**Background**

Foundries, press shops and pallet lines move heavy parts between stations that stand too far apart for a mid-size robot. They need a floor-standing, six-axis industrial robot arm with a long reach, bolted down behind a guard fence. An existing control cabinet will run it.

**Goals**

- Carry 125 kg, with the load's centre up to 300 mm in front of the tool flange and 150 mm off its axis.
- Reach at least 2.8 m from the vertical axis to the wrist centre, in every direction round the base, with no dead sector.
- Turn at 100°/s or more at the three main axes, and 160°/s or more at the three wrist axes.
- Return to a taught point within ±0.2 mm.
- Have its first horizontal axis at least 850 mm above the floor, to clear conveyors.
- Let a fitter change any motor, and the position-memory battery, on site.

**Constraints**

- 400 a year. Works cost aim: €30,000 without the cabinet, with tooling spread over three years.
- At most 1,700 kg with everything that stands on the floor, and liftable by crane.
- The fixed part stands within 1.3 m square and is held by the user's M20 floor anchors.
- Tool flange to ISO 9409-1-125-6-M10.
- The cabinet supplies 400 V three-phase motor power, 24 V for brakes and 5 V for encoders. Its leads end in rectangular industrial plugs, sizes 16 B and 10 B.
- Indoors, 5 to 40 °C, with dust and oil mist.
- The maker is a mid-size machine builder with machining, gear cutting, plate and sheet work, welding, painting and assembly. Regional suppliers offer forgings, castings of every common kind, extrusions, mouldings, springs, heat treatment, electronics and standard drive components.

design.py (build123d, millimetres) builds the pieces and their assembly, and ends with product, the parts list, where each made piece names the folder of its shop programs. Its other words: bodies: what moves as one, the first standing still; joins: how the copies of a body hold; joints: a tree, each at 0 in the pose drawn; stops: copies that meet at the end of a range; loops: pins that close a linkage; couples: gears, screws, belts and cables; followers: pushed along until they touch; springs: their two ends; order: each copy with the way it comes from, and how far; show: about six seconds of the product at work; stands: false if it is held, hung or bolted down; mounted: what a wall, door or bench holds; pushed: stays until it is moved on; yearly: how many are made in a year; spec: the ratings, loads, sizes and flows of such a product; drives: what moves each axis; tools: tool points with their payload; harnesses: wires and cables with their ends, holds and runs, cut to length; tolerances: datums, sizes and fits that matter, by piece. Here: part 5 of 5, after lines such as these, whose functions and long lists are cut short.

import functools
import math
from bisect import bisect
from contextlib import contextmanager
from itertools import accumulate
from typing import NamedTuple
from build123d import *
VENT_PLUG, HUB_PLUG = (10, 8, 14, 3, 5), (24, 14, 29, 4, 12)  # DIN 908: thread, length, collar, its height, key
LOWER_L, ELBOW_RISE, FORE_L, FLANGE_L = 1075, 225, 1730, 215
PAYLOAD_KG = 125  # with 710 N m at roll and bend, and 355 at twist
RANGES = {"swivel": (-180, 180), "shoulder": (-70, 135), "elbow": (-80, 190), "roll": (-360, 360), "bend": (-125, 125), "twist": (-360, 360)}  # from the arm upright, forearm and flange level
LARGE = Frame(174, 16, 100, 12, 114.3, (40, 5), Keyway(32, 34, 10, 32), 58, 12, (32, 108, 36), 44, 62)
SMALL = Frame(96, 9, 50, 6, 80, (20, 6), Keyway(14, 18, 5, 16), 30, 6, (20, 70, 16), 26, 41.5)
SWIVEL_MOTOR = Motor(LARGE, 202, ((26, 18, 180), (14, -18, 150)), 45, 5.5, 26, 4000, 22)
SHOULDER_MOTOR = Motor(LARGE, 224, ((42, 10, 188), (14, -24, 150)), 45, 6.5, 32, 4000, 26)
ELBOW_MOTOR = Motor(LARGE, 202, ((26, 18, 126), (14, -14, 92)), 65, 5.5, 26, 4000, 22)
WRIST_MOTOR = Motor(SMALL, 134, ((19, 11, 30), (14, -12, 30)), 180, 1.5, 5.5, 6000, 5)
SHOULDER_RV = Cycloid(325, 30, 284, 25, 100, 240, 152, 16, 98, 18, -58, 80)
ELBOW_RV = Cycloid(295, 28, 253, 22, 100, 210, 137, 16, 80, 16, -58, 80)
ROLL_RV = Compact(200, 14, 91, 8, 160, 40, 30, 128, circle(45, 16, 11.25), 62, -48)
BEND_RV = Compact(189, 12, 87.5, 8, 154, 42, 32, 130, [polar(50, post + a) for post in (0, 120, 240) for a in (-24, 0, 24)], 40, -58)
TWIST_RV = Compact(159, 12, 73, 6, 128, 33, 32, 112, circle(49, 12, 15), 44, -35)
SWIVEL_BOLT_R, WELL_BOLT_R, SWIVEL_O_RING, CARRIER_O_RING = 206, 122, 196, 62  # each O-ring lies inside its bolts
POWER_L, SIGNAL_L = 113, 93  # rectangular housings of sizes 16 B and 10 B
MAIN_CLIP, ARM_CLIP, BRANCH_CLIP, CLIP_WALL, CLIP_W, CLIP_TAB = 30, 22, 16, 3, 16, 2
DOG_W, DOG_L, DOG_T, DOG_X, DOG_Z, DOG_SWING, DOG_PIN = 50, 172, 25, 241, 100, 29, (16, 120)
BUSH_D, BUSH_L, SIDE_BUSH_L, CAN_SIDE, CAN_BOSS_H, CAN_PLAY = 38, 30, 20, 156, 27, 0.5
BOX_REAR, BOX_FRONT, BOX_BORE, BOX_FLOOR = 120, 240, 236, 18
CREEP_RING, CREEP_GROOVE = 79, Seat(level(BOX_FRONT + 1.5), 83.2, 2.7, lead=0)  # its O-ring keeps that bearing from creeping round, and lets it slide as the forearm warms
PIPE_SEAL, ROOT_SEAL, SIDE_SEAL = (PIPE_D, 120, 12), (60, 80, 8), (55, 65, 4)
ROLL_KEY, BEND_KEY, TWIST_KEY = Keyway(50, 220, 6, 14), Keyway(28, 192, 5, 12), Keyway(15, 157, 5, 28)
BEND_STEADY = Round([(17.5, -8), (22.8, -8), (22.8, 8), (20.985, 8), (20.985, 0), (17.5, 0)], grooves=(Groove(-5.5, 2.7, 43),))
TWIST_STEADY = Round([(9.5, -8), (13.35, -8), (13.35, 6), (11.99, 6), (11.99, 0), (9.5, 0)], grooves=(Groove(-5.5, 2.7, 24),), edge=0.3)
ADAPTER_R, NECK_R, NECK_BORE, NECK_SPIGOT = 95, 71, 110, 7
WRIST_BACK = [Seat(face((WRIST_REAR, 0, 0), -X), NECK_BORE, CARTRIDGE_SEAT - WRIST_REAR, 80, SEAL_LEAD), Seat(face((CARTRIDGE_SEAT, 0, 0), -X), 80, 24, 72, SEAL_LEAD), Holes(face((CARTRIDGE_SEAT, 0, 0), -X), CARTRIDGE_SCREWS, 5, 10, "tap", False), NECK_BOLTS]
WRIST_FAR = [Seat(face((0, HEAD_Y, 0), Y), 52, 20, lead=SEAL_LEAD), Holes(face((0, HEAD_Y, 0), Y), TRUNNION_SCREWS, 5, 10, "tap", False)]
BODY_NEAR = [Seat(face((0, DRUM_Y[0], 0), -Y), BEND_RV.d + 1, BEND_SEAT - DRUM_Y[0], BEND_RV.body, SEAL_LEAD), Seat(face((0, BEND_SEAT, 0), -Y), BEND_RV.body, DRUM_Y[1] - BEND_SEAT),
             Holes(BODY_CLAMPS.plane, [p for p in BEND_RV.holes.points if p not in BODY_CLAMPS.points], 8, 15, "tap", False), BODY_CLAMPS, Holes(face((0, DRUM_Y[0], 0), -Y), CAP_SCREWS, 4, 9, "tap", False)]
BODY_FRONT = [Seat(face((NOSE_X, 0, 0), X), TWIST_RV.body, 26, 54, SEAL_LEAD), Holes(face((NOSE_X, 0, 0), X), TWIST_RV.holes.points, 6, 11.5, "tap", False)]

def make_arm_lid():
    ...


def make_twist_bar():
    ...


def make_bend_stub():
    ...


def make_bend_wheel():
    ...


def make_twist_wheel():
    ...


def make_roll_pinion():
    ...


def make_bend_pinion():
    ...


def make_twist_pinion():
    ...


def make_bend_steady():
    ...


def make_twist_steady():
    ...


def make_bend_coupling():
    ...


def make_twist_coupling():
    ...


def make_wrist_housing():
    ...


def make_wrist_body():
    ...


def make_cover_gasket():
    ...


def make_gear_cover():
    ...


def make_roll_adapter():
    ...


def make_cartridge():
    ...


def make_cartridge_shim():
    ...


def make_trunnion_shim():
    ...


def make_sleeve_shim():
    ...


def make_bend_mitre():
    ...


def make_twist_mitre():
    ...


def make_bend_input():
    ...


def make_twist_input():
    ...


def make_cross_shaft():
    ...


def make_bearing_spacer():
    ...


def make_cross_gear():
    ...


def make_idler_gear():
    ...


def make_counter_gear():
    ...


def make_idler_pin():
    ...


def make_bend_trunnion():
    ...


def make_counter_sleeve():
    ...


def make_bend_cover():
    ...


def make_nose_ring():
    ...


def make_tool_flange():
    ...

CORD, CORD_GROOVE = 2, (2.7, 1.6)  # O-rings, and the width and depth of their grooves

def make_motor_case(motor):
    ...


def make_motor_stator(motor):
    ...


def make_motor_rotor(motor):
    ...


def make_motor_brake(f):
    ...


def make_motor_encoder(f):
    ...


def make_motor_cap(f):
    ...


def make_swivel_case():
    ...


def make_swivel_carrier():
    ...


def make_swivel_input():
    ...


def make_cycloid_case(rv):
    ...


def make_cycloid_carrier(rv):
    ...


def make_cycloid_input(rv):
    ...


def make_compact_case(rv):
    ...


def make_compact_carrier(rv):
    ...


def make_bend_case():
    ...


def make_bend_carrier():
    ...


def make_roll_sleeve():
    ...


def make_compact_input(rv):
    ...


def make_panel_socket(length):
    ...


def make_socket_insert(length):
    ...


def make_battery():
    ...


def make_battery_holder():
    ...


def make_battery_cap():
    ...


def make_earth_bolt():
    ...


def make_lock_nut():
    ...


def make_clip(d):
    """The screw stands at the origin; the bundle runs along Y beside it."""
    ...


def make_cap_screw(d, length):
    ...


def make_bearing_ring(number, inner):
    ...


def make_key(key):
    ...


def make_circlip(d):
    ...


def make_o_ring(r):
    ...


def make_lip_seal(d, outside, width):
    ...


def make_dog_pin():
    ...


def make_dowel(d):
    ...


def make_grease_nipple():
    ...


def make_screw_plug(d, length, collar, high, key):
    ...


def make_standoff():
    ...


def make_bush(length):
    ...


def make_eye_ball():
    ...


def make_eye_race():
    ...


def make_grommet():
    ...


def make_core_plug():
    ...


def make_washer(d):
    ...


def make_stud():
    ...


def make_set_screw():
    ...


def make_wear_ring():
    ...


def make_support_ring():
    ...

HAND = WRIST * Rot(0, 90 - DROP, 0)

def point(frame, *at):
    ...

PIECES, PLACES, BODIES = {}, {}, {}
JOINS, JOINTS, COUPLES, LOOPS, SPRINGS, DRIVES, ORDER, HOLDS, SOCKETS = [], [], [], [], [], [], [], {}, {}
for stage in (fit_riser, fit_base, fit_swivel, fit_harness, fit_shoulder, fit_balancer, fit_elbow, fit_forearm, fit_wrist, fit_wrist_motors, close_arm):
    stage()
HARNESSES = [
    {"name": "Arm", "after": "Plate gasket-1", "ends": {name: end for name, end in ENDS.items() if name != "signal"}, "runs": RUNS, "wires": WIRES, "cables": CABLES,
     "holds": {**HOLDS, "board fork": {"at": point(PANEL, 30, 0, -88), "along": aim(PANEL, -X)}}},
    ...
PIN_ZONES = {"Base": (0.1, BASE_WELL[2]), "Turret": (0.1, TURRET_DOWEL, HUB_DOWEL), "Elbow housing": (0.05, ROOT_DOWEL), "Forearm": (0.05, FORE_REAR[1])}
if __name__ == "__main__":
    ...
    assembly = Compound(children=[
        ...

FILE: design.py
        *(PLACES["Bend steady"] * make_bend_steady()),  # Bend steady
        *(PLACES["Bend stub"] * make_bend_stub()),  # Bend stub
        *(PLACES["Bend coupling"] * make_bend_coupling()),  # Bend coupling
        *(PLACES["Bend wheel"] * make_bend_wheel()),  # Bend wheel
        *(PLACES["Twist bar"] * make_twist_bar()),  # Twist bar
        *(PLACES["Twist steady"] * make_twist_steady()),  # Twist steady
        *(PLACES["Twist coupling"] * make_twist_coupling()),  # Twist coupling
        *(PLACES["Twist wheel"] * make_twist_wheel()),  # Twist wheel
        *(PLACES["Roll adapter"] * make_roll_adapter()),  # Roll adapter
        *(PLACES["Roll pinion"] * make_roll_pinion()),  # Roll pinion
        *(PLACES["Bend pinion"] * make_bend_pinion()),  # Bend pinion
        *(PLACES["Twist pinion"] * make_twist_pinion()),  # Twist pinion
        *(PLACES["Wrist housing"] * make_wrist_housing()),  # Wrist housing
        *(PLACES["Cartridge"] * make_cartridge()),  # Cartridge
        *(PLACES["Cartridge shim"] * make_cartridge_shim()),  # Cartridge shim
        *(PLACES["Trunnion shim"] * make_trunnion_shim()),  # Trunnion shim
        *(PLACES["Sleeve shim"] * make_sleeve_shim()),  # Sleeve shim
        *(PLACES["Bend mitre"] * make_bend_mitre()),  # Bend mitre
        *(PLACES["Twist mitre"] * make_twist_mitre()),  # Twist mitre
        *(PLACES["Bend input"] * make_bend_input()),  # Bend input
        *(PLACES["Bend trunnion"] * make_bend_trunnion()),  # Bend trunnion
        *(PLACES["Cross shaft"] * make_cross_shaft()),  # Cross shaft
        *(PLACES["Bearing spacer"] * make_bearing_spacer()),  # Bearing spacer
        *(PLACES["Wrist body"] * make_wrist_body()),  # Wrist body
        *(PLACES["Bend cover"] * make_bend_cover()),  # Bend cover
        *(PLACES["Counter sleeve"] * make_counter_sleeve()),  # Counter sleeve
        *(PLACES["Cross gear"] * make_cross_gear()),  # Cross gear
        *(PLACES["Counter gear"] * make_counter_gear()),  # Counter gear
        *(PLACES["Idler pin"] * make_idler_pin()),  # Idler pin
        *(PLACES["Idler gear"] * make_idler_gear()),  # Idler gear
        *(PLACES["Cover gasket"] * make_cover_gasket()),  # Cover gasket
        *(PLACES["Gear cover"] * make_gear_cover()),  # Gear cover
        *(PLACES["Nose ring"] * make_nose_ring()),  # Nose ring
        *(PLACES["Twist input"] * make_twist_input()),  # Twist input
        *(PLACES["Tool flange"] * make_tool_flange()),  # Tool flange
        *(PLACES["Arm lid"] * make_arm_lid()),  # Arm lid
        *(PLACES["Earth bolt"] * make_earth_bolt()),  # Earth bolt
        *(PLACES["Lock nut"] * make_lock_nut()),  # Lock nut
        *(PLACES["Power socket"] * make_panel_socket(POWER_L)),  # Power socket
        *(PLACES["Power insert"] * make_socket_insert(POWER_L)),  # Power insert
        *(PLACES["Signal socket"] * make_panel_socket(SIGNAL_L)),  # Signal socket
        *(PLACES["Signal insert"] * make_socket_insert(SIGNAL_L)),  # Signal insert
        *(PLACES["Standoff"] * make_standoff()),  # Standoff
        *(PLACES["Cable clip 30"] * make_clip(MAIN_CLIP)),  # Cable clip 30
        *(PLACES["Cable clip 22"] * make_clip(ARM_CLIP)),  # Cable clip 22
        *(PLACES["Cable clip 16"] * make_clip(BRANCH_CLIP)),  # Cable clip 16
        *(PLACES["Battery holder"] * make_battery_holder()),  # Battery holder
        *(PLACES["Battery"] * make_battery()),  # Battery
        *(PLACES["Battery cap"] * make_battery_cap()),  # Battery cap
        *(PLACES["Swivel reducer case"] * make_swivel_case()),  # Swivel reducer case
        *(PLACES["Swivel reducer carrier"] * make_swivel_carrier()),  # Swivel reducer carrier
        *(PLACES["Swivel input sleeve"] * make_swivel_input()),  # Swivel input sleeve
        *(PLACES["Pipe seal"] * make_lip_seal(*PIPE_SEAL)),  # Pipe seal
        *(PLACES["Root seal"] * make_lip_seal(*ROOT_SEAL)),  # Root seal
        *(PLACES["Side seal"] * make_lip_seal(*SIDE_SEAL)),  # Side seal
        *(PLACES["Dog pin"] * make_dog_pin()),  # Dog pin
        *(PLACES["Dowel 8x20"] * make_dowel(8)),  # Dowel 8x20
        *(PLACES["Dowel 10x30"] * make_dowel(10)),  # Dowel 10x30
        *(PLACES["Dowel 12x40"] * make_dowel(12)),  # Dowel 12x40
        *(PLACES["Grease nipple"] * make_grease_nipple()),  # Grease nipple
        *(PLACES["Vent plug"] * make_screw_plug(*VENT_PLUG)),  # Vent plug
        *(PLACES["Swivel motor case"] * make_motor_case(SWIVEL_MOTOR)),  # Swivel motor case
        *(PLACES["Swivel stator"] * make_motor_stator(SWIVEL_MOTOR)),  # Swivel stator
        *(PLACES["Swivel rotor"] * make_motor_rotor(SWIVEL_MOTOR)),  # Swivel rotor
        *(PLACES["Swivel brake"] * make_motor_brake(LARGE)),  # Swivel brake
        *(PLACES["Swivel encoder"] * make_motor_encoder(LARGE)),  # Swivel encoder
        *(PLACES["Swivel motor cap"] * make_motor_cap(LARGE)),  # Swivel motor cap
        *(PLACES["Shoulder reducer case"] * make_cycloid_case(SHOULDER_RV)),  # Shoulder reducer case
        *(PLACES["Shoulder reducer carrier"] * make_cycloid_carrier(SHOULDER_RV)),  # Shoulder reducer carrier
        *(PLACES["Shoulder input gear"] * make_cycloid_input(SHOULDER_RV)),  # Shoulder input gear
        *(PLACES["Shoulder motor case"] * make_motor_case(SHOULDER_MOTOR)),  # Shoulder motor case
        *(PLACES["Shoulder stator"] * make_motor_stator(SHOULDER_MOTOR)),  # Shoulder stator
        *(PLACES["Shoulder rotor"] * make_motor_rotor(SHOULDER_MOTOR)),  # Shoulder rotor
        *(PLACES["Shoulder brake"] * make_motor_brake(LARGE)),  # Shoulder brake
        *(PLACES["Shoulder encoder"] * make_motor_encoder(LARGE)),  # Shoulder encoder
        *(PLACES["Shoulder motor cap"] * make_motor_cap(LARGE)),  # Shoulder motor cap
        *(PLACES["Hub plug"] * make_screw_plug(*HUB_PLUG)),  # Hub plug
        *(PLACES["Bush"] * make_bush(BUSH_L)),  # Bush
        *(PLACES["Trunnion bush"] * make_bush(SIDE_BUSH_L)),  # Trunnion bush
        *(PLACES["Eye bearing inner"] * make_eye_ball()),  # Eye bearing inner
        *(PLACES["Eye bearing outer"] * make_eye_race()),  # Eye bearing outer
        *(PLACES["Core plug"] * make_core_plug()),  # Core plug
        *(PLACES["Grommet"] * make_grommet()),  # Grommet
        *(PLACES["Stud"] * make_stud()),  # Stud
        *(PLACES["Elbow reducer case"] * make_cycloid_case(ELBOW_RV)),  # Elbow reducer case
        *(PLACES["Elbow reducer carrier"] * make_cycloid_carrier(ELBOW_RV)),  # Elbow reducer carrier
        *(PLACES["Elbow input gear"] * make_cycloid_input(ELBOW_RV)),  # Elbow input gear
        *(PLACES["Elbow motor case"] * make_motor_case(ELBOW_MOTOR)),  # Elbow motor case
        *(PLACES["Elbow stator"] * make_motor_stator(ELBOW_MOTOR)),  # Elbow stator
        *(PLACES["Elbow rotor"] * make_motor_rotor(ELBOW_MOTOR)),  # Elbow rotor
        *(PLACES["Elbow brake"] * make_motor_brake(LARGE)),  # Elbow brake
        *(PLACES["Elbow encoder"] * make_motor_encoder(LARGE)),  # Elbow encoder
        *(PLACES["Elbow motor cap"] * make_motor_cap(LARGE)),  # Elbow motor cap
        *(PLACES["Roll reducer case"] * make_compact_case(ROLL_RV)),  # Roll reducer case
        *(PLACES["Roll reducer carrier"] * make_compact_carrier(ROLL_RV)),  # Roll reducer carrier
        *(PLACES["Roll input sleeve"] * make_roll_sleeve()),  # Roll input sleeve
        *(PLACES["Wear ring"] * make_wear_ring()),  # Wear ring
        *(PLACES["Set screw"] * make_set_screw()),  # Set screw
        *(PLACES["Support ring"] * make_support_ring()),  # Support ring
        *(PLACES["Wrist motor case"] * make_motor_case(WRIST_MOTOR)),  # Wrist motor case
        *(PLACES["Wrist stator"] * make_motor_stator(WRIST_MOTOR)),  # Wrist stator
        *(PLACES["Wrist rotor"] * make_motor_rotor(WRIST_MOTOR)),  # Wrist rotor
        *(PLACES["Wrist brake"] * make_motor_brake(SMALL)),  # Wrist brake
        *(PLACES["Wrist encoder"] * make_motor_encoder(SMALL)),  # Wrist encoder
        *(PLACES["Wrist motor cap"] * make_motor_cap(SMALL)),  # Wrist motor cap
        *(PLACES["Bend reducer case"] * make_bend_case()),  # Bend reducer case
        *(PLACES["Bend reducer carrier"] * make_bend_carrier()),  # Bend reducer carrier
        *(PLACES["Bend input gear"] * make_compact_input(BEND_RV)),  # Bend input gear
        *(PLACES["Twist reducer case"] * make_compact_case(TWIST_RV)),  # Twist reducer case
        *(PLACES["Twist reducer carrier"] * make_compact_carrier(TWIST_RV)),  # Twist reducer carrier
        *(PLACES["Twist input gear"] * make_compact_input(TWIST_RV)),  # Twist input gear
        *(PLACES["Bearing 6002 inner"] * make_bearing_ring(6002, inner=True)),  # Bearing 6002 inner
        *(PLACES["Bearing 6002 outer"] * make_bearing_ring(6002, inner=False)),  # Bearing 6002 outer
        *(PLACES["Bearing 6802 inner"] * make_bearing_ring(6802, inner=True)),  # Bearing 6802 inner
        *(PLACES["Bearing 6802 outer"] * make_bearing_ring(6802, inner=False)),  # Bearing 6802 outer
        *(PLACES["Bearing 6806 inner"] * make_bearing_ring(6806, inner=True)),  # Bearing 6806 inner
        *(PLACES["Bearing 6806 outer"] * make_bearing_ring(6806, inner=False)),  # Bearing 6806 outer
        *(PLACES["Bearing 6906 inner"] * make_bearing_ring(6906, inner=True)),  # Bearing 6906 inner
        *(PLACES["Bearing 6906 outer"] * make_bearing_ring(6906, inner=False)),  # Bearing 6906 outer
        *(PLACES["Bearing 6911 inner"] * make_bearing_ring(6911, inner=True)),  # Bearing 6911 inner
        *(PLACES["Bearing 6911 outer"] * make_bearing_ring(6911, inner=False)),  # Bearing 6911 outer
        *(PLACES["Bearing 6800 inner"] * make_bearing_ring(6800, inner=True)),  # Bearing 6800 inner
        *(PLACES["Bearing 6800 outer"] * make_bearing_ring(6800, inner=False)),  # Bearing 6800 outer
        *(PLACES["Bearing 6805 inner"] * make_bearing_ring(6805, inner=True)),  # Bearing 6805 inner
        *(PLACES["Bearing 6805 outer"] * make_bearing_ring(6805, inner=False)),  # Bearing 6805 outer
        *(PLACES["Bearing 6910 inner"] * make_bearing_ring(6910, inner=True)),  # Bearing 6910 inner
        *(PLACES["Bearing 6910 outer"] * make_bearing_ring(6910, inner=False)),  # Bearing 6910 outer
        *(PLACES["Circlip 10"] * make_circlip(10)),  # Circlip 10
        *(PLACES["Circlip 15"] * make_circlip(15)),  # Circlip 15
        *(PLACES["Circlip 28"] * make_circlip(28)),  # Circlip 28
        *(PLACES["Circlip 30"] * make_circlip(30)),  # Circlip 30
        *(PLACES["Circlip 50"] * make_circlip(50)),  # Circlip 50
        *(PLACES["Key 5x5x28"] * make_key(TWIST_KEY)),  # Key 5x5x28
        *(PLACES["Key 5x5x12"] * make_key(BEND_KEY)),  # Key 5x5x12
        *(PLACES["Key 5x5x16"] * make_key(SMALL.key)),  # Key 5x5x16
        *(PLACES["Key 6x6x14"] * make_key(ROLL_KEY)),  # Key 6x6x14
        *(PLACES["Key 10x8x32"] * make_key(LARGE.key)),  # Key 10x8x32
        *(PLACES["O-ring 24x2"] * make_o_ring((TWIST_STEADY.grooves[0].d + CORD) / 2)),  # O-ring 24x2
        *(PLACES["O-ring 43x2"] * make_o_ring((BEND_STEADY.grooves[0].d + CORD) / 2)),  # O-ring 43x2
        *(PLACES["O-ring 52x2"] * make_o_ring((WRIST_FAR[0].d + CORD) / 2)),  # O-ring 52x2
        *(PLACES["O-ring 79x2"] * make_o_ring((CREEP_RING + CORD) / 2)),  # O-ring 79x2
        *(PLACES["O-ring 80x2"] * make_o_ring((WRIST_BACK[1].d + CORD) / 2)),  # O-ring 80x2
        *(PLACES["O-ring 81x2"] * make_o_ring(SMALL.o_ring)),  # O-ring 81x2
        *(PLACES["O-ring 110x2"] * make_o_ring((NECK_BORE + CORD) / 2)),  # O-ring 110x2
        *(PLACES["O-ring 128x2"] * make_o_ring((BODY_FRONT[0].d + CORD) / 2)),  # O-ring 128x2
        *(PLACES["O-ring 131x2"] * make_o_ring(TWIST_RV.o_ring)),  # O-ring 131x2
        *(PLACES["O-ring 157x2"] * make_o_ring(BEND_RV.o_ring)),  # O-ring 157x2
        *(PLACES["O-ring 190x2"] * make_o_ring((BODY_NEAR[0].d + CORD) / 2)),  # O-ring 190x2
        *(PLACES["O-ring 122x2"] * make_o_ring(LARGE.o_ring)),  # O-ring 122x2
        *(PLACES["O-ring 163x2"] * make_o_ring(ROLL_RV.o_ring)),  # O-ring 163x2
        *(PLACES["O-ring 236x2"] * make_o_ring((BOX_BORE + CORD) / 2)),  # O-ring 236x2
        *(PLACES["O-ring 255x2"] * make_o_ring(ELBOW_RV.o_ring)),  # O-ring 255x2
        *(PLACES["O-ring 286x2"] * make_o_ring(SHOULDER_RV.o_ring)),  # O-ring 286x2
        *(PLACES["O-ring 390x2"] * make_o_ring(SWIVEL_O_RING)),  # O-ring 390x2
        *(PLACES["Screw M3x6"] * make_cap_screw(3, 6)),  # Screw M3x6
        *(PLACES["Screw M4x8"] * make_cap_screw(4, 8)),  # Screw M4x8
        *(PLACES["Screw M4x10"] * make_cap_screw(4, 10)),  # Screw M4x10
        *(PLACES["Screw M4x12"] * make_cap_screw(4, 12)),  # Screw M4x12
        *(PLACES["Screw M4x25"] * make_cap_screw(4, 25)),  # Screw M4x25
        *(PLACES["Screw M5x8"] * make_cap_screw(5, 8)),  # Screw M5x8
        *(PLACES["Screw M5x10"] * make_cap_screw(5, 10)),  # Screw M5x10
        *(PLACES["Screw M5x12"] * make_cap_screw(5, 12)),  # Screw M5x12
        *(PLACES["Screw M5x16"] * make_cap_screw(5, 16)),  # Screw M5x16
        *(PLACES["Screw M6x8"] * make_cap_screw(6, 8)),  # Screw M6x8
        *(PLACES["Screw M6x12"] * make_cap_screw(6, 12)),  # Screw M6x12
        *(PLACES["Screw M6x14"] * make_cap_screw(6, 14)),  # Screw M6x14
        *(PLACES["Screw M6x16"] * make_cap_screw(6, 16)),  # Screw M6x16
        *(PLACES["Screw M6x20"] * make_cap_screw(6, 20)),  # Screw M6x20
        *(PLACES["Screw M6x30"] * make_cap_screw(6, 30)),  # Screw M6x30
        *(PLACES["Screw M8x20"] * make_cap_screw(8, 20)),  # Screw M8x20
        *(PLACES["Screw M8x25"] * make_cap_screw(8, 25)),  # Screw M8x25
        *(PLACES["Screw M8x30"] * make_cap_screw(8, 30)),  # Screw M8x30
        *(PLACES["Screw M10x35"] * make_cap_screw(10, 35)),  # Screw M10x35
        *(PLACES["Screw M12x25"] * make_cap_screw(12, 25)),  # Screw M12x25
        *(PLACES["Screw M12x30"] * make_cap_screw(12, 30)),  # Screw M12x30
        *(PLACES["Screw M12x35"] * make_cap_screw(12, 35)),  # Screw M12x35
        *(PLACES["Screw M12x50"] * make_cap_screw(12, 50)),  # Screw M12x50
        *(PLACES["Screw M12x70"] * make_cap_screw(12, 70)),  # Screw M12x70
        *(PLACES["Screw M12x80"] * make_cap_screw(12, 80)),  # Screw M12x80
        *(PLACES["Screw M12x100"] * make_cap_screw(12, 100)),  # Screw M12x100
        *(PLACES["Screw M12x110"] * make_cap_screw(12, 110)),  # Screw M12x110
        *(PLACES["Screw M16x50"] * make_cap_screw(16, 50)),  # Screw M16x50
        *(PLACES["Screw M16x60"] * make_cap_screw(16, 60)),  # Screw M16x60
        *(PLACES["Screw M20x40"] * make_cap_screw(20, 40)),  # Screw M20x40
        *(PLACES["Screw M20x50"] * make_cap_screw(20, 50)),  # Screw M20x50
        *(PLACES["Screw M20x60"] * make_cap_screw(20, 60)),  # Screw M20x60
        *(PLACES["Washer M6"] * make_washer(6)),  # Washer M6
        *(PLACES["Washer M12"] * make_washer(12)),  # Washer M12
    ])

product = {
    "name": "Long-reach six-axis industrial robot arm",
    "yearly": 400,
    "pieces": PIECES,
    "bodies": BODIES,
    "joins": JOINS,
    "joints": JOINTS,
    "couples": COUPLES,
    "loops": LOOPS,
    "springs": SPRINGS,
    "stops": [{"joint": "dog", "at": end, "between": ["Swivel dog-1", "Turret-1"]} for end in (-DOG_SWING, DOG_SWING)],
    "followers": [{"joint": "dog", "between": ["Swivel dog-1", "Stop pad-1"], "pushed": True}],
    "drives": DRIVES,
    "tools": [{"on": "Tool flange-1", "at": point(HAND, FLANGE_L, 0, 0), "payload_kg": PAYLOAD_KG}],
    "order": ORDER,
    "harnesses": HARNESSES,
    "show": [{"move": dict(zip(RANGES, pose)), "seconds": seconds} for pose, seconds in (
        ((0, 55, 52, 0, 3, 0), 1.2), ((0, 30, 80, 90, 40, 180), 1.2), ((-90, 30, 80, 180, 110, 360), 1.3), ((-90, 60, 62, 180, 105, 360), 1), ((0, 0, 0, 0, 0, 0), 2.1))],
    "tolerances": {name: {"features": [{"at": point(holes.places(Location(), -5)[0]), "size": "H7", "position": zone} for holes in pins]} for name, (zone, *pins) in PIN_ZONES.items()},
    "stands": False,
    "mounted": ["Floor plate-1"],  # anchored to the floor, behind the fence that guards all its moving parts
    "spec": {"grams": 1505000, "mates": [["Tool flange-1", "PCD 125"]]},
}
